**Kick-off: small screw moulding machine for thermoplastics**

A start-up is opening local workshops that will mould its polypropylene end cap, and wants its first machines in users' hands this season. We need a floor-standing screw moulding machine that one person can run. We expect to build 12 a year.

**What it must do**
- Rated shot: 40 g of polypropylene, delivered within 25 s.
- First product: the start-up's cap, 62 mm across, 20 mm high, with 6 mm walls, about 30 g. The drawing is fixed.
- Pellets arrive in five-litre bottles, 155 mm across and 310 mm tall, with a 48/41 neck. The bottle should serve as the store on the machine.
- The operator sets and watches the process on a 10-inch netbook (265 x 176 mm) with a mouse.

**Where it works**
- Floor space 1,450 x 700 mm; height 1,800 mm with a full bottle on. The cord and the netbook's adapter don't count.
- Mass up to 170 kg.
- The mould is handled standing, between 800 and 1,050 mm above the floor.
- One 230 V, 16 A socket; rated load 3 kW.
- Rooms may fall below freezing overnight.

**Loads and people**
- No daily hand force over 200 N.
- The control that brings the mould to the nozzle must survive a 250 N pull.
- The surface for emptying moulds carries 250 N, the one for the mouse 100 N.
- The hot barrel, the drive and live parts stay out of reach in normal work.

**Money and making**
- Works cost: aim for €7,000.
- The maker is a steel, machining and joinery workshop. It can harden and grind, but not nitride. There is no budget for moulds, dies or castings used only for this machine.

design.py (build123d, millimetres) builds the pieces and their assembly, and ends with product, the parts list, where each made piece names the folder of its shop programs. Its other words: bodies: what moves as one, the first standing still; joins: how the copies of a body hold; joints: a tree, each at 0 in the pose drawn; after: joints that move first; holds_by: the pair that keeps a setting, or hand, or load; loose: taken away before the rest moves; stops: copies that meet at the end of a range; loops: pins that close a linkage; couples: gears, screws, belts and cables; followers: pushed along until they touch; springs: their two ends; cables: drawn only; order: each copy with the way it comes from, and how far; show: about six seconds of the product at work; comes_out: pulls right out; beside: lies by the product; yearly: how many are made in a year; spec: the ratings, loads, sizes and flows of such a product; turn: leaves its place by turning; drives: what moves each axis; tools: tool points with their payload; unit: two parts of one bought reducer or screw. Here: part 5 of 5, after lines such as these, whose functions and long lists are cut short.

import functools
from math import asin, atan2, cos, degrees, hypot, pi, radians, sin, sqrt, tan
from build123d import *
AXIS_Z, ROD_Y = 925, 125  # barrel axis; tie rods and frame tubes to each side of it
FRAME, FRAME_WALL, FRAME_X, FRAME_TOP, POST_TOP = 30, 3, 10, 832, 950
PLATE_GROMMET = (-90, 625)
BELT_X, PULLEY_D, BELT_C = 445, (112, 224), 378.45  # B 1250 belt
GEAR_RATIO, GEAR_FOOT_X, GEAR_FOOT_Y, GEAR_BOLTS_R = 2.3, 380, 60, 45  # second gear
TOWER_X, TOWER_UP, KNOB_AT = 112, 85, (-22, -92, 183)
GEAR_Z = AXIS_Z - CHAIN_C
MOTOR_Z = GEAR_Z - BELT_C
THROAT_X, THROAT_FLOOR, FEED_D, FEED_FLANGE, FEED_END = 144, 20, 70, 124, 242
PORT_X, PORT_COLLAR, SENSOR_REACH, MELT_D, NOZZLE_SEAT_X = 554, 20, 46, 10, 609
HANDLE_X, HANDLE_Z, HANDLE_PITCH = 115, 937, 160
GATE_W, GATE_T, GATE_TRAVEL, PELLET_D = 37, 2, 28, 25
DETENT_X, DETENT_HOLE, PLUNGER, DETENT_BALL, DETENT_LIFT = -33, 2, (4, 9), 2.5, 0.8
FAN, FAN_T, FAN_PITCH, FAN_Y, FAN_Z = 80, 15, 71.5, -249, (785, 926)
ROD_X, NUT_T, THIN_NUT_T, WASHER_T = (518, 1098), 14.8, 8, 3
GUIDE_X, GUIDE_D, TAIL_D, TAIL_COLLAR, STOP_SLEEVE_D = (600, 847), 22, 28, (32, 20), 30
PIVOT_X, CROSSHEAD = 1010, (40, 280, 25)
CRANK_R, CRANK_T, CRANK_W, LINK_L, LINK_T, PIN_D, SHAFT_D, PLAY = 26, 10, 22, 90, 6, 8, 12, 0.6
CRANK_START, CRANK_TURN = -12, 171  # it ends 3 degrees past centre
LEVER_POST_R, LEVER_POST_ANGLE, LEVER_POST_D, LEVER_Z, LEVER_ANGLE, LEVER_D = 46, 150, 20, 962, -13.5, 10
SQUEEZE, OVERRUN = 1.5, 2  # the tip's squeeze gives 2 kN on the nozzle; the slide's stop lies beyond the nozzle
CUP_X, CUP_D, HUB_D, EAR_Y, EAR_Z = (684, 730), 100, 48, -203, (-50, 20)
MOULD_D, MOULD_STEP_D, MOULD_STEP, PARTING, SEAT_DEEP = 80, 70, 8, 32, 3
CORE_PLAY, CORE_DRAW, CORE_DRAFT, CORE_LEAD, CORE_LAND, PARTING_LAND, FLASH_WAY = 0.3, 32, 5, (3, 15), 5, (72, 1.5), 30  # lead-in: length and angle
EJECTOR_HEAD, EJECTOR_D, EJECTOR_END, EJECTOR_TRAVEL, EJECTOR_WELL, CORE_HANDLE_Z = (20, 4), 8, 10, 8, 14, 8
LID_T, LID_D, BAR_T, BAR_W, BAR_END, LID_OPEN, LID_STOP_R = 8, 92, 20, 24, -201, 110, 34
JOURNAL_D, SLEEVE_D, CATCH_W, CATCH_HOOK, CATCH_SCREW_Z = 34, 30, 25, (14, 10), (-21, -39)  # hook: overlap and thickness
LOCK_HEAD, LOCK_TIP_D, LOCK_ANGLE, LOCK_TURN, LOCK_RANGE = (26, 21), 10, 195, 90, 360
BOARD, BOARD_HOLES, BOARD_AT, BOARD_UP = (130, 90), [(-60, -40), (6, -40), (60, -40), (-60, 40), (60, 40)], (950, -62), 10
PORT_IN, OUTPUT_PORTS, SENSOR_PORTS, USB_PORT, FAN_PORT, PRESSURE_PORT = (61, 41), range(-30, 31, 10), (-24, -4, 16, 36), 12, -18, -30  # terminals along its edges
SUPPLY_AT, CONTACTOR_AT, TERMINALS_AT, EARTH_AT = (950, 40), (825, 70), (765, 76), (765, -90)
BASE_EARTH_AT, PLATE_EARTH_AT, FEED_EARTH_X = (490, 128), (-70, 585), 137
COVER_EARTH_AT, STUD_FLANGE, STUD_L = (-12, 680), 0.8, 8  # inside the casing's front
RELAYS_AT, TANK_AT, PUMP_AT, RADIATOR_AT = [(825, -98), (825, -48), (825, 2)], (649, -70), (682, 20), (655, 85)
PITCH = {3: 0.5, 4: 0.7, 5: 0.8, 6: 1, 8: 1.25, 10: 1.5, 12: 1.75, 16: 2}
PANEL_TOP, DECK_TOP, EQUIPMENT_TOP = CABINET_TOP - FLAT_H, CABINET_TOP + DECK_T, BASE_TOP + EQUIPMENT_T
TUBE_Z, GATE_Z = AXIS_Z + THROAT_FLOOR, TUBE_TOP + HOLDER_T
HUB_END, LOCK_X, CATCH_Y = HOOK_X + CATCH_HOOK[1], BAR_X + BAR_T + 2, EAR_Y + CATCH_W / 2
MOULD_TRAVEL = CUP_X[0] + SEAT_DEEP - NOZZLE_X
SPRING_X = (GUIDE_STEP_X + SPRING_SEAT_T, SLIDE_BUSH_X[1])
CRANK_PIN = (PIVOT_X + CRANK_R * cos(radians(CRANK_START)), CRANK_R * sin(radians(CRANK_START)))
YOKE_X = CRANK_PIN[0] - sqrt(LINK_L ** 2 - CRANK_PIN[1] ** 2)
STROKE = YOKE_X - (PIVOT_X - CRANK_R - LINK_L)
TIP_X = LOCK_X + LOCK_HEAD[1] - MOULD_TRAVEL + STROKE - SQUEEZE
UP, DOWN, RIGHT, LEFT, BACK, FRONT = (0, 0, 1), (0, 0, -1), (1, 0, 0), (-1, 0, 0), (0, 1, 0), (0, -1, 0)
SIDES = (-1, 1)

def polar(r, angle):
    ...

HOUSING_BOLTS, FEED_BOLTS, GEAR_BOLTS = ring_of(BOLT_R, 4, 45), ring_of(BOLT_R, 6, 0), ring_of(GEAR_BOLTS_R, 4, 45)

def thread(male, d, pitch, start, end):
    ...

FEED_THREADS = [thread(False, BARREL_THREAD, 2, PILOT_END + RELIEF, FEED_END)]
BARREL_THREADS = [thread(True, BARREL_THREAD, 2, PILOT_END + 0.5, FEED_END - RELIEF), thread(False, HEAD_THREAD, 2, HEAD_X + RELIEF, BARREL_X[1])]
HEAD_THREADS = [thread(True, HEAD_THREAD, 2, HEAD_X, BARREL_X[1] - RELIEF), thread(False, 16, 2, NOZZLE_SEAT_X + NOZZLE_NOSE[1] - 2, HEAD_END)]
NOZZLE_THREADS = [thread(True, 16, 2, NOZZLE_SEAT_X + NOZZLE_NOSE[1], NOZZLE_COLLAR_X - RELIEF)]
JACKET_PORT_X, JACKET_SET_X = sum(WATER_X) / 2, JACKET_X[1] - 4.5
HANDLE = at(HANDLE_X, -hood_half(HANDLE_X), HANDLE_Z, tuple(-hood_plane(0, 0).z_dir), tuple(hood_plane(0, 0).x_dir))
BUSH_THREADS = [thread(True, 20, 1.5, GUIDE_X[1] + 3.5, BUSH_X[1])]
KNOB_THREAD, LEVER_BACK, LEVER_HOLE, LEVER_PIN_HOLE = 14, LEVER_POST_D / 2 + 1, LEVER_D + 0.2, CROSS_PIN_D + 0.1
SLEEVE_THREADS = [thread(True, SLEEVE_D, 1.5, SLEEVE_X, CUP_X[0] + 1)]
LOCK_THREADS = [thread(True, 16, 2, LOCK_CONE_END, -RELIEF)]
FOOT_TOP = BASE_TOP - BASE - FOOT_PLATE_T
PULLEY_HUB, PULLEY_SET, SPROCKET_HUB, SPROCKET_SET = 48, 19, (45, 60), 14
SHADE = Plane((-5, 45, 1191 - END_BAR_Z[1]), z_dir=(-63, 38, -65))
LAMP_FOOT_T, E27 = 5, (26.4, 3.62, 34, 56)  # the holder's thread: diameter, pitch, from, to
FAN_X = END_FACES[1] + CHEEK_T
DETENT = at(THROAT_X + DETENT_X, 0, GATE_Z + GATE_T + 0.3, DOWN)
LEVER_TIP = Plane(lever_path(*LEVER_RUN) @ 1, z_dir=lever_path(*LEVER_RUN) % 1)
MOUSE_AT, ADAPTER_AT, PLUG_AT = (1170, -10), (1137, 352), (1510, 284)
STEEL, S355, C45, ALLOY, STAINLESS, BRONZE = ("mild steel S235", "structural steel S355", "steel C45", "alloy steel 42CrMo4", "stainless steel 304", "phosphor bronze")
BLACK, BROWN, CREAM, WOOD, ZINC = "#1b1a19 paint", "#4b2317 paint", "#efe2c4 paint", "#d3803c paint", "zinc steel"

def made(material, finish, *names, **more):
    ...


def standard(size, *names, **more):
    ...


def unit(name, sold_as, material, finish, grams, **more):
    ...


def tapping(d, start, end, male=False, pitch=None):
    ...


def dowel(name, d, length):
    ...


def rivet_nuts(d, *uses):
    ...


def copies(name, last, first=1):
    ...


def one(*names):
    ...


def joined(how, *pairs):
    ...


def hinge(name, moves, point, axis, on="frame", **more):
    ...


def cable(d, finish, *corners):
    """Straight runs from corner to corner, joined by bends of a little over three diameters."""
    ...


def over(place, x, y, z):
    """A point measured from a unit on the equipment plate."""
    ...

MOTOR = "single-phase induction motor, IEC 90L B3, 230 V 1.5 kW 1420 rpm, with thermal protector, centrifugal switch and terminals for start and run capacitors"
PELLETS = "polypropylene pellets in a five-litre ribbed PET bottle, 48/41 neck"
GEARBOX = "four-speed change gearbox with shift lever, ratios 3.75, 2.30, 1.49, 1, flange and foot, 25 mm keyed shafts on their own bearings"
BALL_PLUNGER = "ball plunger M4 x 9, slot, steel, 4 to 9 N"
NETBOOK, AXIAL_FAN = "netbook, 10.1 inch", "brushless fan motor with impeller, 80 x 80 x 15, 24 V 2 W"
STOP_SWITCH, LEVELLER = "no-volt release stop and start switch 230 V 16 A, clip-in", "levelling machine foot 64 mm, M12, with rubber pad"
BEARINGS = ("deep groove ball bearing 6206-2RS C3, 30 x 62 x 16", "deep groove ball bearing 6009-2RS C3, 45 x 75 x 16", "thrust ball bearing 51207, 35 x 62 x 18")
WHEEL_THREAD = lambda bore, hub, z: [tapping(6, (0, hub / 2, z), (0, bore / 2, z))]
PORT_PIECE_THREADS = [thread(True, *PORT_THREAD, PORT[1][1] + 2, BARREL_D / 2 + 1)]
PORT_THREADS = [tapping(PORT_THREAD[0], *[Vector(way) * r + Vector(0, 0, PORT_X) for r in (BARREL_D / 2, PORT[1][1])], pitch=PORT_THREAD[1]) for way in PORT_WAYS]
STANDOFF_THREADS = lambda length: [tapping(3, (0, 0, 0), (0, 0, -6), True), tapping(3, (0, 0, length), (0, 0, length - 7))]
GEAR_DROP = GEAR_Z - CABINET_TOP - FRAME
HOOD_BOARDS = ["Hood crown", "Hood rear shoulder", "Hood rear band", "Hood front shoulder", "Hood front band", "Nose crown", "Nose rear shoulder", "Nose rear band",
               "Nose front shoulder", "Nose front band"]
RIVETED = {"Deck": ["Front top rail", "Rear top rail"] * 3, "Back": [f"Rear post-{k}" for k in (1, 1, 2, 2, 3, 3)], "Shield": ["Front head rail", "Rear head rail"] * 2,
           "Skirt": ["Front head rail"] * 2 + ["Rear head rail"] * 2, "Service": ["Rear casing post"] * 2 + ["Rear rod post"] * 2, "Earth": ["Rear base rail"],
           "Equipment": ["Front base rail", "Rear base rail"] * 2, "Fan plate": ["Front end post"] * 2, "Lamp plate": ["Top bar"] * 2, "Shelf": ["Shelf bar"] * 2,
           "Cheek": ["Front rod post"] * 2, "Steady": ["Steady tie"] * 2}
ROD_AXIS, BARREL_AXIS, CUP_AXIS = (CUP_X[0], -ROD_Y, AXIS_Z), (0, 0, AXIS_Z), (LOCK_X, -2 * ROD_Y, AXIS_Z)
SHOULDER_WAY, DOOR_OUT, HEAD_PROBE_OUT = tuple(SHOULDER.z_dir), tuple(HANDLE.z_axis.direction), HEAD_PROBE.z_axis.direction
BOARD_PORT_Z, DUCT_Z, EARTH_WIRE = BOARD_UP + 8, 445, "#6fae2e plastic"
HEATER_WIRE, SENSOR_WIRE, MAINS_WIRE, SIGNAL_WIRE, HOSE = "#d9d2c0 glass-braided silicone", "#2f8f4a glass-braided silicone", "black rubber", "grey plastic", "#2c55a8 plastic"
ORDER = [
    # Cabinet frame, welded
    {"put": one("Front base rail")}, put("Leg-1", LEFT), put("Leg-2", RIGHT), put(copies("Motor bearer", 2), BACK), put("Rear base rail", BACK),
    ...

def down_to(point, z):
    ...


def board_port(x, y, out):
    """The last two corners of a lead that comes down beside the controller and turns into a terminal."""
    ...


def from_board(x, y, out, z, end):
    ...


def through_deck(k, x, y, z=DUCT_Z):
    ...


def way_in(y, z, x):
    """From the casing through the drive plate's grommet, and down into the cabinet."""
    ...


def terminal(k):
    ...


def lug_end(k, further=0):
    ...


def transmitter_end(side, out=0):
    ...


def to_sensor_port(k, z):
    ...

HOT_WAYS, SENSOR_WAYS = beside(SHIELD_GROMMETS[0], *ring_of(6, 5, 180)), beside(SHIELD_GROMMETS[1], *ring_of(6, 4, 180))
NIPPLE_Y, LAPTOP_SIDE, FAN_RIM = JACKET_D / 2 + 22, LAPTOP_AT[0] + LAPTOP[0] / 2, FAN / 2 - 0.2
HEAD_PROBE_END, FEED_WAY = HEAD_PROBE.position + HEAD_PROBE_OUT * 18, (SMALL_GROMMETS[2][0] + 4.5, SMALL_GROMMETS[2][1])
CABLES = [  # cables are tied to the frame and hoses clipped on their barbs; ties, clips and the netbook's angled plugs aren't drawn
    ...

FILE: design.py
    cable(4, SENSOR_WIRE, HEAD_PROBE_END, HEAD_PROBE_END + HEAD_PROBE_OUT * 8, (PORT_X, -38, 862), (528, -38, 862), (*SENSOR_WAYS[3], 862), (*SENSOR_WAYS[3], 468), *to_sensor_port(3, 468)),
    # The melt pressure sensor's capillary, and the lead from its transmitter to the controller
    cable(4, "stainless steel", (PORT_X, -SENSOR_REACH, AXIS_Z), (PORT_X, -60, AXIS_Z), (PORT_X, -60, 880), (PORT_X, -44, 850), (528, -44, 850), (*SENSOR_WAYS[2], 850), (*SENSOR_WAYS[2], 456),
          (*transmitter_end(-1, 16)[:2], 456), transmitter_end(-1, 16), transmitter_end(-1)),
    cable(4, SIGNAL_WIRE, transmitter_end(1), transmitter_end(1, 18), (*transmitter_end(1, 18)[:2], 200), (transmitter_end(1, 18)[0], BOARD_AT[1] + PRESSURE_PORT, 200),
          (BOARD_AT[0] + PORT_IN[0] + 22, BOARD_AT[1] + PRESSURE_PORT, 200), *board_port(PORT_IN[0], PRESSURE_PORT, RIGHT)),
    cable(5, MAINS_WIRE, *down_to(terminal(5), 235)[::-1], *down_to(over(SUPPLY_AT, -56, 30, 16), 235)),
    # Earth: equipment plate, cabinet frame, drive head, barrel and casing front, each on a screw or stud of its own
    cable(3, EARTH_WIRE, *down_to(terminal(2), 220)[::-1], *down_to(over(EARTH_AT, 0, -36, 2.7), 220), lug_end(0)),
    cable(3, EARTH_WIRE, lug_end(1), lug_end(1, 20), (*lug_end(1, 20)[:2], 150), (525, 105, 180), (525, 105, 330), *down_to(terminal(4), 330)),
    cable(3, EARTH_WIRE, lug_end(2), lug_end(2, 30), (55, -70, 540), (55, -70, 430), (110, -110, 430), (700, -110, 430), *down_to(terminal(6), 430)),
    cable(3, EARTH_WIRE, lug_end(3), lug_end(3, 77), (FEED_EARTH_X, 92, 425), (200, 110, 425), (720, 110, 425), *down_to(terminal(8), 425)),
    cable(3, EARTH_WIRE, lug_end(4), (*lug_end(4)[:2], PLATE_GROMMET[1] - 6.5), (COVER_EARTH_AT[0], PLATE_GROMMET[0] - 2.5, PLATE_GROMMET[1] - 6.5), way_in(-2.5, -6.5, 46)[1],
          (46, PLATE_GROMMET[0] - 2.5, 436), (100, -116, 436), (700, -116, 436), *down_to(terminal(10), 436)),
    *[from_board(-PORT_IN[0], y, LEFT, z, end) for y, z, end in zip(OUTPUT_PORTS, (162, 166, 170, 315, 225, 322, 174), (
        *[over(p, 14, -12, 23) for p in RELAYS_AT], over(PUMP_AT, 22, 0, 47), over(CONTACTOR_AT, 12, -8, 78), over(RADIATOR_AT, 52, -12, 134), over(SUPPLY_AT, -56, -30, 16)))],
    cable(4, MAINS_WIRE, (LAPTOP_SIDE, -236, 751), (1063, -236, 751), (1063, -180, 775), (1030, -150, 790), (1005, -85, 790), *through_deck(0, 0, 3),
          (BOARD_AT[0] + PORT_IN[0] + 22, BOARD_AT[1] + USB_PORT, 380), *board_port(PORT_IN[0], USB_PORT, RIGHT)),
    cable(4, MAINS_WIRE, (FAN_X + 7, FAN_Y + FAN_RIM, FAN_Z[0]), (FAN_X + 7, -170, FAN_Z[0]), (FAN_X + 7, -170, 690), (1020, -160, 655), *through_deck(0, 0, -3),
          (BOARD_AT[0] + PORT_IN[0] + 22, BOARD_AT[1] + FAN_PORT, 380), *board_port(PORT_IN[0], FAN_PORT, RIGHT)),
    cable(4, "#c8281e plastic", (FAN_X + 7, FAN_Y + 0.6 * FAN_RIM, FAN_Z[1] - 0.8 * FAN_RIM), (FAN_X + 7, FAN_Y + 0.6 * FAN_RIM, FAN_Z[0] + 0.8 * FAN_RIM)),
    cable(5, MAINS_WIRE, (FAN_X + 11, 68, 964), (FAN_X + 11, 68, 885), (1002, 88, 790), *through_deck(1, -3, 0, 300), *down_to(terminal(7), 300)),
    cable(4, MAINS_WIRE, (LAPTOP_SIDE, -250, 751), (1068, -250, 751), (1068, -180, 782), (1025, -140, 797), (1020, -60, 790), (1020, 100, 650), (1020, 200, 520), (1040, 300, 60),
          (1050, ADAPTER_AT[1], 14), (ADAPTER_AT[0] - 48, ADAPTER_AT[1], 14)),
    cable(5, MAINS_WIRE, (ADAPTER_AT[0] + 48, ADAPTER_AT[1], 14), (1240, ADAPTER_AT[1], 3), (1230, 305, 3), (1090, 300, 3), (1005, 215, 140), (1008, 185, DECK_TOP + 70),
          *through_deck(1, 3, 0, 280), *down_to(terminal(3), 280)),
    # Coolant: tank, pump, jacket, radiator and back
    cable(10, HOSE, over(TANK_AT, -33, 55, 25), over((TANK_AT[0], PUMP_AT[1]), -33, 0, 25), over(PUMP_AT, -32, 0, 25)),
    cable(10, HOSE, *down_to(over(PUMP_AT, -12, 0, 62), 398)[::-1], (600, -100, 398), (JACKET_PORT_X, -100, 398), (JACKET_PORT_X, -100, AXIS_Z), (JACKET_PORT_X, -NIPPLE_Y, AXIS_Z)),
    cable(10, HOSE, (JACKET_PORT_X, NIPPLE_Y, AXIS_Z), (JACKET_PORT_X, 100, AXIS_Z), (JACKET_PORT_X, 100, 455), *down_to(over(RADIATOR_AT, -40, 15, 170), 455)),
    cable(10, HOSE, *down_to(over(RADIATOR_AT, 40, 15, 170), 340)[::-1], *down_to(over(TANK_AT, 30, 30, 154), 340)),
]


def pressed(angle):
    """The press lever at an angle, and the mould as far along as the ram has pushed it there."""
    x, y = polar(CRANK_R, CRANK_START - angle)
    gone = YOKE_X - (PIVOT_X + x - sqrt(LINK_L ** 2 - y ** 2))
    return {"press lever": angle, "mould.slide": round(min(max(gone - (TIP_X - LOCK_X - LOCK_HEAD[1]), 0), MOULD_TRAVEL), 1)}


def pressing(angles, seconds):
    return [{"move": pressed(b), "seconds": round(seconds * abs(b - a) / CRANK_TURN, 2), "steady": True} for a, b in zip(angles, angles[1:])]


PRESS_STEPS = (0, 45, 70, 105, 125, 140, 150, CRANK_TURN)
product = {
    "name": "Small screw moulding machine for thermoplastics, 40 g",
    "yearly": 12,
    "pieces": {
        **made(STEEL, BLACK, "Front base rail", "Rear base rail", "Leg", "Leg cap", "Foot plate", "Motor bearer", "Front post", "Rear post", "Front top rail", "Rear top rail",
               "Left top end", "Right top end", "Top tie", "Deck", "Motor plate"),
        **made(STEEL, BROWN, "Sill", "Front head rail", "Rear head rail", "Front casing post", "Rear casing post", "Steady tie",
               "Front rod post", "Rear rod post", "Rod post sleeve", "End post sleeve", "Frame tie", "Gearbox bearer", "Bulkhead", "Clamp rail", "Rail end",
               "Drive plate", "Casing front", "Casing rear", "Casing top", "Casing floor", "End foot", "Front end post", "Rear end post", "Shelf bar", "Top bar",
               "Tray", "Tray cheek", "Fan plate", "Handle rest", "Lamp plate", "Crosshead", "Handle bracket", "Chain guard"),
        **made(S355, BROWN, "Guide bar"),
        **made("aluminium 5052-H32", BROWN, "Back plate"),
        **made("MDF", WOOD, "Cabinet front", "Cabinet back", "Cabinet end", "Side panel", "Service panel"),
        **made("MDF", CREAM, "Door band", "Hood front band", "Hood rear band", "Nose front band", "Nose rear band"),
        **made("MDF", BROWN, "Door shoulder", "Hood front shoulder", "Hood crown", "Hood rear shoulder", "Nose front shoulder", "Nose crown", "Nose rear shoulder",
               "Front ledge", "Rear ledge", "Hood skirt", "Door stop", "Laptop shelf", "Mouse shelf"),
        **made("beech", "beech", "Corner trim"),
        **made(STEEL, ZINC, "Casing spacer", "Breaker rail", "Spindle spacer", "Gate strip", "Gate", "Holder top", "Rest sleeve", "Stop sleeve", "Shelf strip", "Spring seat", "Knock-out pin"),
        **made(STEEL, "blackened steel", "Grip"),
        **made(STEEL, "#dcdcda paint", "Feed tube", "Holder base"),
        **made(S355, ZINC, "Yoke", "Link", "Upper crank", "Lower crank", "Lever post", "Mould arm", "Mould lid"),
        **made(ALLOY, ZINC, "Lock bar", "Catch"),  # plate as sold, hardened and tempered to 30 HRC; the lock shuts the mould with 8 kN, and carries the melt's pressure
        **made(ALLOY, ZINC, "Lever", threads=[tapping(LEVER_D, LEVER_TIP.origin, LEVER_TIP.offset(-KNOB_THREAD).origin, True)]),
        **made(STEEL, ZINC, "Lever knob", threads=[thread(False, LEVER_D, PITCH[LEVER_D], 0, KNOB_THREAD + 2)]),
        **made(C45, "steel", "Bearing housing", "Guide tube", "Ram", "Crank pin", "Yoke pin", "Ejector pin"),
        **made(C45, "steel", "Hub sleeve", threads=SLEEVE_THREADS),
        **made("spring steel", "steel", "Return spring"),
        **made(C45, "steel", "Lock screw", threads=LOCK_THREADS),
        **made(ALLOY, "steel", "Spindle", "Crank shaft", "Lock lever"),  # as sold, hardened and tempered to 30 HRC
        **made(ALLOY, "steel", "Plasticising screw"),
        **made(ALLOY, "steel", "Feed section", threads=FEED_THREADS),
        **made(ALLOY, "steel", "Barrel", threads=BARREL_THREADS),
        **made(ALLOY, "steel", "Nozzle head", threads=HEAD_THREADS + PORT_THREADS),
        **made(ALLOY, "steel", "Nozzle", threads=NOZZLE_THREADS),
        **made(STAINLESS, "stainless steel", "Cooling jacket", "Nose shield", "Barrel steady"),
        **made(BRONZE, "bronze", "Ram bush", threads=BUSH_THREADS),
        **made("aluminium 7075-T6", "aluminium", "Mould cavity", "Mould core"),
        **made("aluminium 5052-H32", "aluminium", "Heat shield", "Equipment plate", "Floor guard", "Door baffle", "Nose floor", "Splash wall"),
        **made("acetal (POM)", "white plastic", "Chain slipper"),
        **made("acetal (POM)", "#2a72c8 plastic", "Neck adapter"),
        **made("acrylic", "clear", "Board cover"),
        **made("FR4", "green", "Controller board"),
        **standard("ISO7380 M3x8", "Adapter screw", "Board screw"),
        **standard("ISO7380 M4x8", "Top screw", "Floor screw", "Unit screw", "Wall screw", "Baffle screw", "Nose screw", "Nose floor screw"), **standard("ISO7380 M5x8", "Ejector screw"),
        **standard("ISO7380 M4x8", "Cover screw", finish=BROWN), **standard("ISO7380 M4x16", "Skirt screw", finish=BROWN), **standard("MAGNET 10x3", "Door magnet"),
        **standard("ISO7380 M4x10", "Rest screw", "Lamp screw"), **standard("ISO7380 M4x12", "Handle screw", "Deck screw", "Shield screw"),
        **standard("ISO7380 M4x16", "Back screw", "Service screw"), **standard("ISO7380 M4x20", "Fan screw"),
        **standard("ISO7380 M5x25", "Shelf screw"), **standard("ISO7380 M6x20", "Cheek screw"), **standard("ISO7380 M6x16", "Grip screw"),
        **standard("ISO4762 M4x8", "Earth screw"), **standard("ISO4762 M4x12", "Base earth screw"), **standard("ISO4762 M4x16", "Breaker rail screw", "Holder screw"),
        **standard("ISO4762 M5x16", "Fan plate screw", "Lamp plate screw"), **standard("ISO4762 M5x20", "Equipment screw"), **standard("ISO4762 M5x45", "Lid pin"),
        **rivet_nuts(4, "Deck", "Back", "Shield", "Skirt", "Service", "Earth"), **rivet_nuts(5, "Equipment", "Fan plate", "Lamp plate", "Shelf"), **rivet_nuts(6, "Cheek", "Steady"),
        # The screws of motor, gearbox, wheels, slipper, ejector and spindle housing, the ball plunger, the hub nut and the bush nut are set with locking compound, which isn't listed
        **standard("ISO4762 M6x16", "Tube screw"), **standard("ISO4762 M6x30", "Cavity screw"), **standard("ISO4762 M8x20", "Motor screw", "Spacer screw"), **standard("ISO4762 M8x30", "Feed screw"),
        **standard("ISO4762 M8x35", "Slipper screw"), **standard("ISO4762 M10x60", "Catch screw"),  # the catch screws are class 12.9
        **standard("ISO4017 M6x16", "Bracket bolt"), **standard("ISO4017 M6x12", "Bracket side bolt"), **standard("ISO4017 M6x25", "Steady bolt"), **standard("ISO7089 M6", "Steady washer"),
        **standard("ISO4017 M8x20", "Gearbox bolt", "Housing bolt", "End foot bolt"),
        **standard("ISO4017 M8x40", "Rail bolt"), **standard("ISO4017 M8x16", "Gearbox foot bolt"), **standard("ISO4017 M8x50", "Rest bolt"),
        **standard("ISO4762 M8x16", "Sill bolt"), **standard("ISO4017 M10x90", "Jack bolt"),
        **standard("ISO4026 M4x8", "Jacket set screw"), **standard("ISO4026 M5x8", "Lock set screw"), **standard("ISO4026 M8x10", "Access plug"),
        **standard("ISO4026 M6x12", "Wheel set screw"), **standard("ISO4026 M6x16", "Shank set screw"),
        **standard("ISO4032 M4", "Holder nut", "Rest screw nut", "Earth nut", "Nose floor nut"), **standard("ISO4032 M6", "Buffer nut"), **standard("ISO4032 M8", "Frame nut", "Tip nut", "Rest nut", "Capacitor nut"),
        **standard("ISO4035 M5", "Lid nut"), **standard("ISO4035 M8", "Rest lock nut"),
        **standard("ISO4032 M10", "Jack nut"), **standard("ISO4032 M16", "Rod nut"), **standard("ISO4035 M16", "Thin nut"), **standard("ISO4035 M20x1.5", "Bush nut"),
        **standard("ISO7089 M16", "Rod washer"), **standard(f"ROD M16x{ROD_X[1] - ROD_X[0]}", "Tie rod"),
        **dowel("Cross pin", 4, 20), **dowel("Lever pin", 4, 20), **dowel("Stop pin", 6, 24), **dowel("Lid stop", 8, 40),
        **standard("ORING 64x3", "O-ring", material="rubber FKM"), **standard("FOOT 20x3", "Rest pad"),
        **unit("Slipper washer", "wide washer DIN 9021, 8.4 x 24 x 2", "steel", ZINC, 6), **unit("Earth washer", "toothed lock washer DIN 6798 A 4.3", "spring steel", ZINC, 0.15),
        **unit("Earth stud", "weld stud M4 x 8, type PT, ISO 13918, copper-plated steel", "steel", "copper", 0.8, threads=[tapping(4, (0, 0, 0), (0, 0, STUD_L - STUD_FLANGE), True)]),
        **unit("Earth lug", "crimp earth lug, ring for M4, 2.5 mm2", "copper", "tin", 0.9),
        **unit("Foot cup", LEVELLER, "steel", BLACK, 190, threads=[tapping(12, (0, 0, FOOT_TOP), (0, 0, FOOT_TOP + 24), True)]),
        **unit("Foot pad", LEVELLER, "rubber", "#5b6168 rubber", 130),
        **unit("Rod post plug", "ribbed tube plug 30 x 30", "LDPE", "#4b2317 plastic", 4), **unit("End post plug", "ribbed tube plug 25 x 25", "LDPE", "#4b2317 plastic", 3),
        **unit("Deck grommet", "rubber grommet 20 x 15, 2 mm panel", "rubber", "black rubber", 2),
        **unit("Plate grommet", "rubber grommet 25 x 19, 8 mm panel", "rubber", "black rubber", 4),
        **unit("Shield grommet", "silicone grommet 30 x 24, 1.5 mm panel", "silicone", "black rubber", 3),
        **unit("Small grommet", "silicone grommet 20 x 15, 1.5 mm panel", "silicone", "black rubber", 2),
        **unit("Cable gland", "cable gland M16 with cord grip", "PA6", "grey plastic", 7, threads=[tapping(16, (0, 0, 0), (0, 0, -8), True, 1.5)]),
        **unit("Gland nut", "gland lock nut M16", "PA6", "grey plastic", 2, threads=[tapping(16, (0, 0, 0), (0, 0, 4), pitch=1.5)]),
        **unit("Motor housing", MOTOR, "aluminium", "#52708c paint", 14500), **unit("Motor shaft", MOTOR, C45, "steel", 1030),
        **unit("Motor capacitor", "motor run capacitor 40 uF 450 V, M8 stud", "PP", "white plastic", 160, threads=[tapping(8, (0, 0, 0), (0, 0, -13), True)]),
        **unit("Start capacitor", "motor start capacitor 200 uF 330 V with bleed resistor, M8 stud", "PP", "black plastic", 170, threads=[tapping(8, (0, 0, 0), (0, 0, -13), True)]),
        **unit("Gearbox case", GEARBOX, "aluminium", "cast aluminium", 13500,
               threads=[tapping(8, (*p, FRAME_X), (*p, FRAME_X + 16)) for p in GEAR_BOLTS]
               + [tapping(8, (-GEAR_DROP, s * GEAR_FOOT_Y, GEAR_FOOT_X), (18 - GEAR_DROP, s * GEAR_FOOT_Y, GEAR_FOOT_X)) for s in SIDES]),
        **unit("Gearbox input", GEARBOX, "steel", "steel", 660), **unit("Gearbox output", GEARBOX, "steel", "steel", 1290),
        **unit("Gear lever", GEARBOX, "steel", "#2b2c2e plastic", 450),
        **unit("Motor pulley", "V-belt pulley B 112, bore 24, keyway 8", "cast iron", "blackened steel", 1300, threads=WHEEL_THREAD(24, PULLEY_HUB, PULLEY_SET)),
        **unit("Gearbox pulley", "V-belt pulley B 224, bore 25, keyway 8", "cast iron", "blackened steel", 3200, threads=WHEEL_THREAD(25, PULLEY_HUB, PULLEY_SET)),
        **unit("Belt", "wrapped rubber V-belt, B section 17 x 11, 1250 inside", "rubber", "black rubber", 235),
        **unit("Small sprocket", "hub sprocket for 08B-1 chain, z 15, finish-bored 25, keyed, one set screw", C45, "steel", 260, threads=WHEEL_THREAD(25, SPROCKET_HUB[0], SPROCKET_SET)),
        **unit("Large sprocket", "hub sprocket for 08B-1 chain, z 38, finish-bored 30, two keyways, one set screw", C45, "steel", 1230, threads=WHEEL_THREAD(30, SPROCKET_HUB[1], SPROCKET_SET)),
        **unit("Chain", "roller chain 08B-1, simplex, 70 pitches", "steel", "grey steel", 620),
        **unit("Rear bearing inner", BEARINGS[0], "bearing steel 100Cr6", "steel", 65), **unit("Rear bearing outer", BEARINGS[0], "bearing steel 100Cr6", "steel", 135),
        **unit("Bearing circlip", "bore circlip DIN 472 62 x 2, groove 65 x 2.15", "spring steel", "blackened spring steel", 12, flexible=True),
        **unit("Front bearing inner", BEARINGS[1], "bearing steel 100Cr6", "steel", 85), **unit("Front bearing outer", BEARINGS[1], "bearing steel 100Cr6", "steel", 160),
        **unit("Thrust housing washer", BEARINGS[2], "bearing steel 100Cr6", "steel", 81.4), **unit("Thrust balls", BEARINGS[2], "bearing steel 100Cr6", "steel", 55),
        **unit("Thrust shaft washer", BEARINGS[2], "bearing steel 100Cr6", "steel", 83.6),
        **unit("Shaft seal", "rotary shaft seal 45 x 62 x 8, type A, FKM", "rubber FKM", "brown rubber", 22),

        **unit("Sprocket key", "square-ended parallel key DIN6885 B 8 x 7 x 20, steel C45", C45, "steel", 8.8), **unit("Screw key", "parallel key DIN 6885 A 6 x 6 x 56", C45, "steel", 15.5),
        **unit("Hub bush", "wrapped composite bush 22 x 25 x 25", "mild steel strip with sintered bronze and PTFE lining", "tin-plated steel", 20.8),
        **unit("Tail bush", "wrapped composite bush 20 x 23 x 20", "mild steel strip with sintered bronze and PTFE lining", "tin-plated steel", 15.2),
        **unit("Core handle", "gear lever handle 10 x 63, M8, with 25 mm phenolic ball knob", "steel", "black plastic", 42, threads=[tapping(8, (0, 0, 0), (0, 0, -11), True)]),
        **unit("Detent body", BALL_PLUNGER, "mild steel", "blackened steel", 0.67, threads=[tapping(PLUNGER[0], (0, 0, -PLUNGER[1]), (0, 0, 0), True)]),
        **unit("Detent ball", BALL_PLUNGER, "hardened steel", "hardened steel", 0.064),
        **unit("Burst plug", "extruder burst plug M14 x 1.5, 100 bar, with welded rupture disc", "stainless steel", "stainless steel", 32, threads=PORT_PIECE_THREADS),
        **unit("Pressure sensor", "screw-in tip M14 x 1.5 of an exposed-capillary melt pressure sensor, 400 C, with 1.37 m flexible stem", "stainless steel", "stainless steel", 45, threads=PORT_PIECE_THREADS),
        **unit("Pressure transmitter", "melt pressure transmitter 0 to 200 bar, 24 V, 4 to 20 mA: gauge housing 38 x 100 on its bracket, 85 C", "stainless steel", "stainless steel", 400),
        **unit("Hub nut", "lock nut KM6, M30 x 1.5", "steel", "steel", 43, threads=[tapping(SLEEVE_D, (0, 0, 0), (0, 0, 7), pitch=1.5)]),
        **unit("Hose nipple", "hose nipple M10 with precoated thread seal, 8 mm barb", "brass", "brass", 12, threads=[tapping(10, (0, 0, 0), (0, 0, -7), True)]),
        **unit("Barrel heater", "mica band heater 60 x 70, 230 V 400 W, with clamp strap", "stainless steel", "stainless steel", 210),
        **unit("Head heater", "mica band heater 44 x 50, 230 V 200 W, with clamp strap", "stainless steel", "stainless steel", 120),
        **unit("Thermocouple", "screw-in thermocouple type K, M6, insulated junction", "stainless steel", "stainless steel", 12, threads=[tapping(6, (0, 0, 0), (0, 0, -6), True)]),
        **unit("Thermal cut-out", "ceramic thermal cut-out 300 C, 250 V 10 A, M4 stud, manual reset", "ceramic", "white", 10, threads=[tapping(4, (0, 0, 0), (0, 0, -4), True)]),
        **unit("Barrel insulation", "mineral wool pipe sleeve 68 x 22, foil faced, with straps", "mineral wool", "aluminium", 260),
        **unit("Head insulation", "mineral wool pipe sleeve 52 x 10, foil faced, with straps", "mineral wool", "aluminium", 40),
        **unit("Breaker", "two-pole circuit breaker 230 V 10 A, curve D, with clip for a 35 mm rail", "PA6 V0", "#e6e3da plastic", 210),
        **unit("Stop switch", STOP_SWITCH, "PA6 V0", "#55565a plastic", 60), **unit("Stop key", STOP_SWITCH, "PA6 V0", "#e0284a plastic", 4),
        **unit("Pilot lamp", "pilot lamp 8 mm 230 V, clip-in", "PC", "#ffb0a0 plastic", 4),
        **unit("Power supply", "enclosed power supply 230 V to 24 V 108 W, 4.5 A", "aluminium", "aluminium", 340),
        **unit("Heater relay", "solid state relay 25 A, 24 to 380 V AC, control 3 to 32 V DC", "PBT V0", "black plastic", 110),
        **unit("Contactor", "motor contactor 230 V 18 A, coil 24 V DC", "PA6 V0", "#d8d8d2 plastic", 420),
        **unit("Terminal block", "terminal block, 6 ways, 230 V 32 A, with earth terminals and a 2 A fuse", "PA6 V0", "grey plastic", 110),
        **unit("Coolant tank", "coolant tank 1 litre with cap and two 8 mm barbs", "HDPE", "white plastic", 180),
        **unit("Coolant pump", "brushless coolant pump 24 V 7 W, 8 mm barbs", "PPS", "black plastic", 190),
        **unit("Radiator", "radiator 120 mm with 24 V 2 W fan, 8 mm barbs", "aluminium", "black paint", 480),
        **unit("Board standoff", "hexagon standoff M3 x 10, male and female", "brass", "nickel", 2, threads=STANDOFF_THREADS(BOARD_UP)),
        **unit("Cover standoff", "hexagon standoff M3 x 25, male and female", "brass", "nickel", 5, threads=STANDOFF_THREADS(25)),
        **unit("Fan frame", AXIAL_FAN, "PBT", "#17181c plastic", 35), **unit("Fan rotor", AXIAL_FAN, "PBT", "#23262e plastic", 25),
        **unit("Laptop base", NETBOOK, "ABS", "#161518 plastic", 850), **unit("Laptop lid", NETBOOK, "ABS", "#161518 plastic", 250),
        **unit("Laptop screen", NETBOOK, "glass", "#bdf5ee plastic", 100),
        **unit("Laptop adapter", "netbook mains adapter 230 V to 20 V 40 W", "PC-ABS V0", "black plastic", 180),
        **unit("Mouse", "wireless mouse", "ABS", "#12305e plastic", 80), **unit("Mains plug", "earthed mains plug CEE 7/7, 230 V 16 A", "PVC", "white plastic", 50),
        **unit("Lamp", "double-insulated gooseneck lamp 230 V with E27 holder and screw-on foot", "steel", "#0e0e0e paint", 420,
               threads=[tapping(E27[0], *[SHADE.from_local_coords((0, 0, z)) for z in E27[2:]], pitch=E27[1])]),
        **unit("Bulb", "LED bulb E27, 230 V 9 W", "PC", "white plastic", 30, threads=[thread(True, *E27)]),
        **unit("Door handle", "bow handle, 160 mm centres", "brass", "brass", 70, threads=[tapping(4, (s * HANDLE_PITCH / 2, 0, 0), (s * HANDLE_PITCH / 2, 0, 7)) for s in SIDES]),
        **unit("Bottle", PELLETS, "PET", "clear", 90),
        **unit("Pellets", PELLETS, "PP", "#f2f7f0 plastic", 1900),
        **unit("Ram tip", "polyurethane buffer 22 x 12, M8 stud", "TPU", "#2fa57c plastic", 16, threads=[tapping(8, (0, 0, 0), (0, 0, -20), True)]),
        **unit("Knock-out buffer", "rubber buffer 40 x 26, M6 stud", "rubber", "black rubber", 50, threads=[tapping(6, (0, 0, 0), (0, 0, -12), True)]),
    },
    "bodies": {
        "frame": one("Front base rail"),
        "screw": one("Spindle", "Spindle spacer", "Plasticising screw", "Sprocket key-1", "Sprocket key-2", "Screw key", "Shank set screw", "Large sprocket", "Wheel set screw-4",
                     "Rear bearing inner", "Front bearing inner", "Thrust shaft washer"),
        "gearbox output": one("Gearbox output", "Small sprocket", "Wheel set screw-3"),
        "gearbox input": one("Gearbox input", "Gearbox pulley", "Wheel set screw-2"),
        "motor rotor": one("Motor shaft", "Motor pulley", "Wheel set screw-1"),
        "gear lever": one("Gear lever"),
        "mould arm": one("Mould arm", "Hub sleeve", "Hub nut", "Lid stop", "Mould cavity", "Cavity screw", "Catch", "Handle bracket", "Grip", "Grip screw", "Rest bolt", "Rest nut", "Rest lock nut")
        + one("Hub bush", "Tail bush") + copies("Catch screw", 2) + copies("Bracket bolt", 2) + copies("Bracket side bolt", 2),
        "mould core": one("Mould core", "Core handle"), "ejector": one("Ejector pin", "Ejector screw"),
        "mould lid": one("Mould lid", "Lid pin", "Lid nut"), "lock bar": one("Lock bar"), "lock screw": one("Lock screw", "Lock lever", "Lock set screw"),
        "crank": one("Crank shaft", "Upper crank", "Lower crank", "Lever post", "Lever", "Lever pin", "Lever knob") + copies("Cross pin", 2) + copies("Crank pin", 2),
        "links": copies("Link", 2) + one("Yoke pin"),
        "ram": one("Ram", "Yoke", "Ram tip", "Tip nut"),
        "gate": one("Gate"), "detent ball": one("Detent ball"),
        "door": one("Door band", "Door shoulder", "Door handle", "Door magnet-1", "Door magnet-3") + copies("Handle screw", 2),
        "lower fan": ["Fan rotor-1"], "upper fan": ["Fan rotor-2"],
    },
    "joins": [  # the earth stud is shot on; all other welds are MIG fillets
        *joined("weld", *[(r, leg) for r in ("Front base rail", "Rear base rail") for leg in copies("Leg", 2) + copies("Motor bearer", 2)],
                *[(f"{n}-{k}", f"Leg-{(k + 1) // 2}") for n in ("Leg cap", "Foot plate") for k in range(1, 5)],
                *[(f"{side} post-{k}", other) for side in ("Front", "Rear") for k, foot in ((1, "Leg-1"), (2, f"{side} base rail"), (3, "Leg-2")) for other in (foot, f"{side} top rail")],
                *[(r, end) for r in ("Front top rail", "Rear top rail") for end in ("Left top end", "Right top end", "Top tie")],
                *[(r, f"{side} {p} post") for k, side in ((1, "Front"), (2, "Rear")) for r in (f"Sill-{k}", f"{side} head rail") for p in ("casing", "rod")],
                *[(f"{side} rod post", other) for k, side in ((1, "Front"), (2, "Rear")) for other in ("Frame tie", "Steady tie", f"Clamp rail-{k}", "Bulkhead")],
                *[pair for k, side in ((1, "Front"), (2, "Rear")) for pair in ((f"Sill-{k}", "Gearbox bearer"), (f"{side} casing post", "Drive plate"), (f"Clamp rail-{k}", f"Rail end-{k}"))],
                *[(p, other) for p in ("Front end post", "Rear end post") for other in ("End foot", "Shelf bar", "Top bar")],
                *[(f"{side} {post} post", f"{post.title()} post sleeve-{k}") for k, side in ((1, "Front"), (2, "Rear")) for post in ("rod", "end")],
                ("Tray", "Tray cheek"), ("Tray", "Fan plate"), ("Feed tube", "Holder base"), ("Upper crank", "Lever post"), ("Earth stud", "Casing front"), ("Chain guard", "Drive plate")),
        *joined("glue", *[("Cabinet front", p) for p in copies("Front post", 3)], *[(f"Cabinet end-{k}", f"{side} post-{2 * k - 1}") for k in (1, 2) for side in ("Front", "Rear")],
                *[(f"Corner trim-{k}", f"Cabinet end-{end}") for k, end in ((1, 1), (2, 2), (3, 2), (4, 1))],
                *[("Side panel", tube) for tube in ("Front casing post", "Sill-1", "Front head rail")],
                *[(f"{bay} {side} shoulder", other) for bay in ("Hood", "Nose") for side in ("front", "rear") for other in (f"{bay} crown", f"{bay} {side} band")],
                *[(n, n.replace("Hood", "Nose")) for n in HOOD_BOARDS[:5]], ("Hood front band", "Front ledge"), ("Hood rear band", "Rear ledge"),
                ("Front ledge", "Hood skirt-1"), ("Rear ledge", "Hood skirt-2"), ("Door band", "Door shoulder"), ("Rest pad", "Handle rest"),
                ("Door stop-1", "Hood front band"), ("Door stop-2", "Front ledge"),
                *[pair for k in (1, 2) for pair in ((f"Door magnet-{2 * k - 1}", "Door band"), (f"Door magnet-{2 * k}", f"Door stop-{k}"))]),
        *joined("press", ("Rod post plug-1", "Front rod post"), ("Rod post plug-2", "Rear rod post"), ("End post plug-1", "Front end post"), ("End post plug-2", "Rear end post"),
                ("Rear bearing inner", "Spindle"), ("Front bearing inner", "Spindle"), ("Thrust shaft washer", "Spindle"),
                ("Hub bush", "Hub sleeve"), ("Tail bush", "Hub sleeve"), ("Shaft seal", "Feed section"), ("Ram", "Yoke"), ("Lid stop", "Mould arm"),
                ("Lever pin", "Lever post"), *[(p, "Crosshead") for p in copies("Stop pin", 2)], *[(p, "Yoke pin") for p in copies("Link", 2)],
                *[(p, "Crank shaft") for p in copies("Cross pin", 2)],
                *[(f"{pin}-{k}", crank) for pin in ("Cross pin", "Crank pin") for k, crank in ((1, "Lower crank"), (2, "Upper crank"))]),
        *joined("crimp", *[(f"{use} rivet nut-{k}", tube) for use, tubes in RIVETED.items() for k, tube in enumerate(tubes, 1)]),
        # Switch, pilot lamp and breakers clip in by catches of their own, which aren't drawn
        *joined("clamp", *[(h, "Barrel") for h in copies("Barrel heater", 3)], ("Head heater", "Nozzle head"), ("Barrel insulation", "Barrel heater-2"),
                ("Head insulation", "Head heater"), ("Stop switch", "Casing front"), ("Pilot lamp", "Casing front"),
                *[(f"Breaker-{k}", f"Breaker rail-{k}") for k in (1, 2)]),
        *joined("rests", ("Knock-out pin", "Tray"), ("Laptop shelf", "Tray"),
                ("Laptop base", "Laptop shelf"), ("Mouse", "Mouse shelf")),
    ],
    "joints": [
        hinge("screw", "screw", BARREL_AXIS, LEFT),
        hinge("gearbox output", "gearbox output", (0, 0, GEAR_Z), LEFT),
        hinge("gearbox input", "gearbox input", (BELT_X, 0, GEAR_Z), LEFT),
        hinge("motor", "motor rotor", (BELT_X, 0, MOTOR_Z), LEFT),
        # The lever also leans 4 degrees between its two gates, and the ratio is that of second gear; the netbook's lid and the lamp's neck are drawn fixed
        hinge("gear shift", "gear lever", (TOWER_X, 0, GEAR_Z + TOWER_UP), BACK, range=[-10, 10], holds_by=one("Gear lever", "Gearbox case")),
        {"name": "mould", "type": "turn-slide", "on": "frame", "moves": "mould arm", "at": ROD_AXIS, "axis": LEFT, "range": {"turn": [0, 180], "slide": [0, MOULD_TRAVEL + OVERRUN]}, "holds_by": "hand"},
        hinge("lock bar", "lock bar", ROD_AXIS, LEFT, "mould arm", range=[0, LID_OPEN], after={"lock": LOCK_TURN}, holds_by="hand"),
        {"name": "lock", "type": "screw", "on": "lock bar", "moves": "lock screw", "at": CUP_AXIS, "axis": RIGHT, "pitch": 2, "range": [0, LOCK_RANGE]},  # a quarter turn frees the bar
        hinge("lid", "mould lid", ROD_AXIS, LEFT, "mould arm", range=[0, LID_OPEN], after={"lock": LOCK_TURN, "lock bar": LID_OPEN}, holds_by="hand"),
        {"name": "core", "type": "slide", "on": "mould arm", "moves": "mould core", "at": CUP_AXIS, "axis": RIGHT, "range": [0, CORE_DRAW], "comes_out": True,
         "after": {"lock": LOCK_TURN, "lock bar": LID_OPEN, "lid": LID_OPEN}},
        {"name": "ejector", "type": "slide", "on": "mould core", "moves": "ejector", "at": CUP_AXIS, "axis": LEFT, "range": [0, EJECTOR_TRAVEL],
         "after": {"lock": LOCK_TURN, "lock bar": LID_OPEN, "lid": LID_OPEN, "core": CORE_DRAW}},
        hinge("press lever", "crank", (PIVOT_X, 0, AXIS_Z), DOWN, range=[0, CRANK_TURN]),
        hinge("crank pin", "links", (*CRANK_PIN, AXIS_Z), UP, "crank"),
        {"name": "ram", "type": "slide", "on": "frame", "moves": "ram", "at": (GUIDE_X[1], 0, AXIS_Z), "axis": LEFT, "range": [0, STROKE]},
        {"name": "gate", "type": "slide", "on": "frame", "moves": "gate", "at": (THROAT_X, 0, GATE_Z), "axis": RIGHT, "range": [0, GATE_TRAVEL], "holds_by": one("Detent ball", "Gate")},
        {"name": "detent", "type": "slide", "on": "frame", "moves": "detent ball", "at": tuple(DETENT.position), "axis": UP, "range": [0, DETENT_LIFT]},
        {"name": "door", "type": "slide", "on": "frame", "moves": "door", "at": tuple(HANDLE.position), "axis": DOOR_OUT, "range": [0, 120], "loose": True,
         "holds_by": copies("Door magnet", 2)},
        *[hinge(name, name, (FAN_X, FAN_Y, z), RIGHT) for name, z in zip(("lower fan", "upper fan"), FAN_Z)],
    ],
    "followers": [{"joint": "detent", "between": one("Detent ball", "Gate"), "toward": -1}],
    "springs": [{"copy": "Return spring-1", "from": ["frame", (SPRING_X[0], -ROD_Y, AXIS_Z)], "to": ["mould arm", (SPRING_X[1], -ROD_Y, AXIS_Z)]}],
    "loops": [{"between": ["links", "ram"], "at": (YOKE_X, 0, AXIS_Z), "axis": UP}],
    "couples": [
        {"follows": "gearbox output", "drive": "screw", "between": one("Small sprocket", "Large sprocket"), "belt": "Chain-1"},
        {"follows": "gearbox input", "drive": "gearbox output", "ratio": GEAR_RATIO, "between": one("Gearbox input", "Gearbox output"), "unit": True},
        {"follows": "motor", "drive": "gearbox input", "between": one("Motor pulley", "Gearbox pulley"), "belt": "Belt-1"},
    ],
    "stops": [
        {"joint": "press lever", "at": 0, "between": one("Lower crank", "Stop pin-1")}, {"joint": "press lever", "at": CRANK_TURN, "between": one("Lower crank", "Stop pin-2")},
        {"joint": "mould.turn", "at": 0, "between": one("Grip", "Rest pad")}, {"joint": "mould.turn", "at": 180, "between": one("Rest bolt", "Rest sleeve")},
        {"joint": "mould.slide", "at": 0, "between": one("Hub sleeve", "Rod washer-5")}, {"joint": "mould.slide", "at": MOULD_TRAVEL + OVERRUN, "between": one("Hub sleeve", "Stop sleeve")},
        *[{"joint": j, "at": a, "between": one(piece, other)} for j, piece in (("lid", "Mould lid"), ("lock bar", "Lock bar")) for a, other in ((0, "Catch"), (LID_OPEN, "Lid stop"))],
        {"joint": "lock", "at": 0, "between": one("Lock screw", "Mould lid")},
        {"joint": "ejector", "at": 0, "between": one("Ejector pin", "Mould core")}, {"joint": "ejector", "at": EJECTOR_TRAVEL, "between": one("Ejector screw", "Mould core")},
        *[{"joint": "gate", "at": a, "between": one("Gate", "Gate strip")} for a in (0, GATE_TRAVEL)],
    ],
    # 10.1 N m and 1420 rpm through 2 x 2.30 x 2.53 = 11.65, at 88 %: 103 N m and 122 rpm
    "drives": [{"joint": "screw", "by": one("Motor housing", "Motor shaft"), "rated": 103, "peak": 200, "speed": 730, "brake": False},
               *[{"joint": name, "by": one(f"Fan frame-{k}", f"Fan rotor-{k}"), "rated": 0.003, "peak": 0.006, "speed": 16800} for k, name in ((1, "lower fan"), (2, "upper fan"))]],
    "tools": [{"on": "Mould cavity-1", "at": (CUP_X[0] + PARTING, -2 * ROD_Y, AXIS_Z), "payload_kg": 0.04}],
    # 230 V, 16 A from the plug: terminal block, then the stop switch, which cuts motor and heaters
    #   motor 1.5 kW, 9 A: lower 10 A breaker, pilot lamp, contactor, 2.5 mm2 cable, run capacitor; it starts against the full screw on a start capacitor, which its centrifugal switch drops
    #   heaters 3 x 400 W and 200 W, 6 A, the three kept off while the motor runs: upper 10 A breaker, three thermal cut-outs in series (one in each zone), three solid state relays, braided 1 mm2 leads
    #   lamp 9 W, the netbook's adapter and the 24 V supply: from the terminal block's 2 A fuse
    # 24 V, 4.5 A from the supply to the controller, whose seven transistors switch the relays (12 mA each), the contactor's coil (0.15 A),
    #   pump and radiator fan (0.4 A) and the two mould fans (0.17 A)
    # 5 V and 3.3 V from the board's regulators: microcontroller and four thermocouple converters; USB to the netbook
    # The melt pressure reaches the transmitter through a capillary, and comes in from there as 4 to 20 mA. It is about 50 bar while the cap fills; 25 bar more mean a full mould, and the controller drops the contactor.
    #   If that fails, the burst plug opens at 100 bar, downward under the hood
    "cables": CABLES,
    "order": ORDER,
    "show": [
        {"move": {"mould.turn": 180, "lower fan": 360, "upper fan": 360}, "seconds": 1.3},
        *pressing(PRESS_STEPS, 1.2),
        {"move": {"screw": 720}, "seconds": 1.2, "steady": True},
        *pressing(PRESS_STEPS[::-1], 1),
        {"move": {"mould.turn": 0, "lower fan": 720, "upper fan": 720}, "seconds": 1},
        {"move": {"lock": LOCK_TURN}, "seconds": 0.4}, {"move": {"lock bar": LID_OPEN}, "seconds": 0.5}, {"move": {"lid": LID_OPEN}, "seconds": 0.5},
        {"move": {"core": CORE_DRAW}, "seconds": 0.5}, {"move": {"ejector": EJECTOR_TRAVEL}, "seconds": 0.3},
    ],
    "beside": one("Laptop adapter"),
    "spec": {"grams": 130000,
             "volts": 230, "watts": 3000, "hot": dict.fromkeys(copies("Barrel heater", 3) + one("Head heater"), 230),
             "work": [{"drive": "press lever", "by": "hand", "out": "ram", "travel": round(STROKE), "newtons": 2000}],
             "loads": [{"joint": "press lever", "newtons": 250}, {"joint": "screw", "newton_metres": 168}, {"in": "Barrel-1", "bar": 300}, {"in": "Mould cavity-1", "bar": 100},
                       {"on": "Tray-1", "newtons": 250}, {"on": "Mouse shelf-1", "newtons": 100}],
             "flows": [{"of": "glycol coolant", "bar": 0.5, "in": (JACKET_PORT_X, 2 - NIPPLE_Y, AXIS_Z), "out": (JACKET_PORT_X, NIPPLE_Y - 2, AXIS_Z), "bore": 4}]},
}
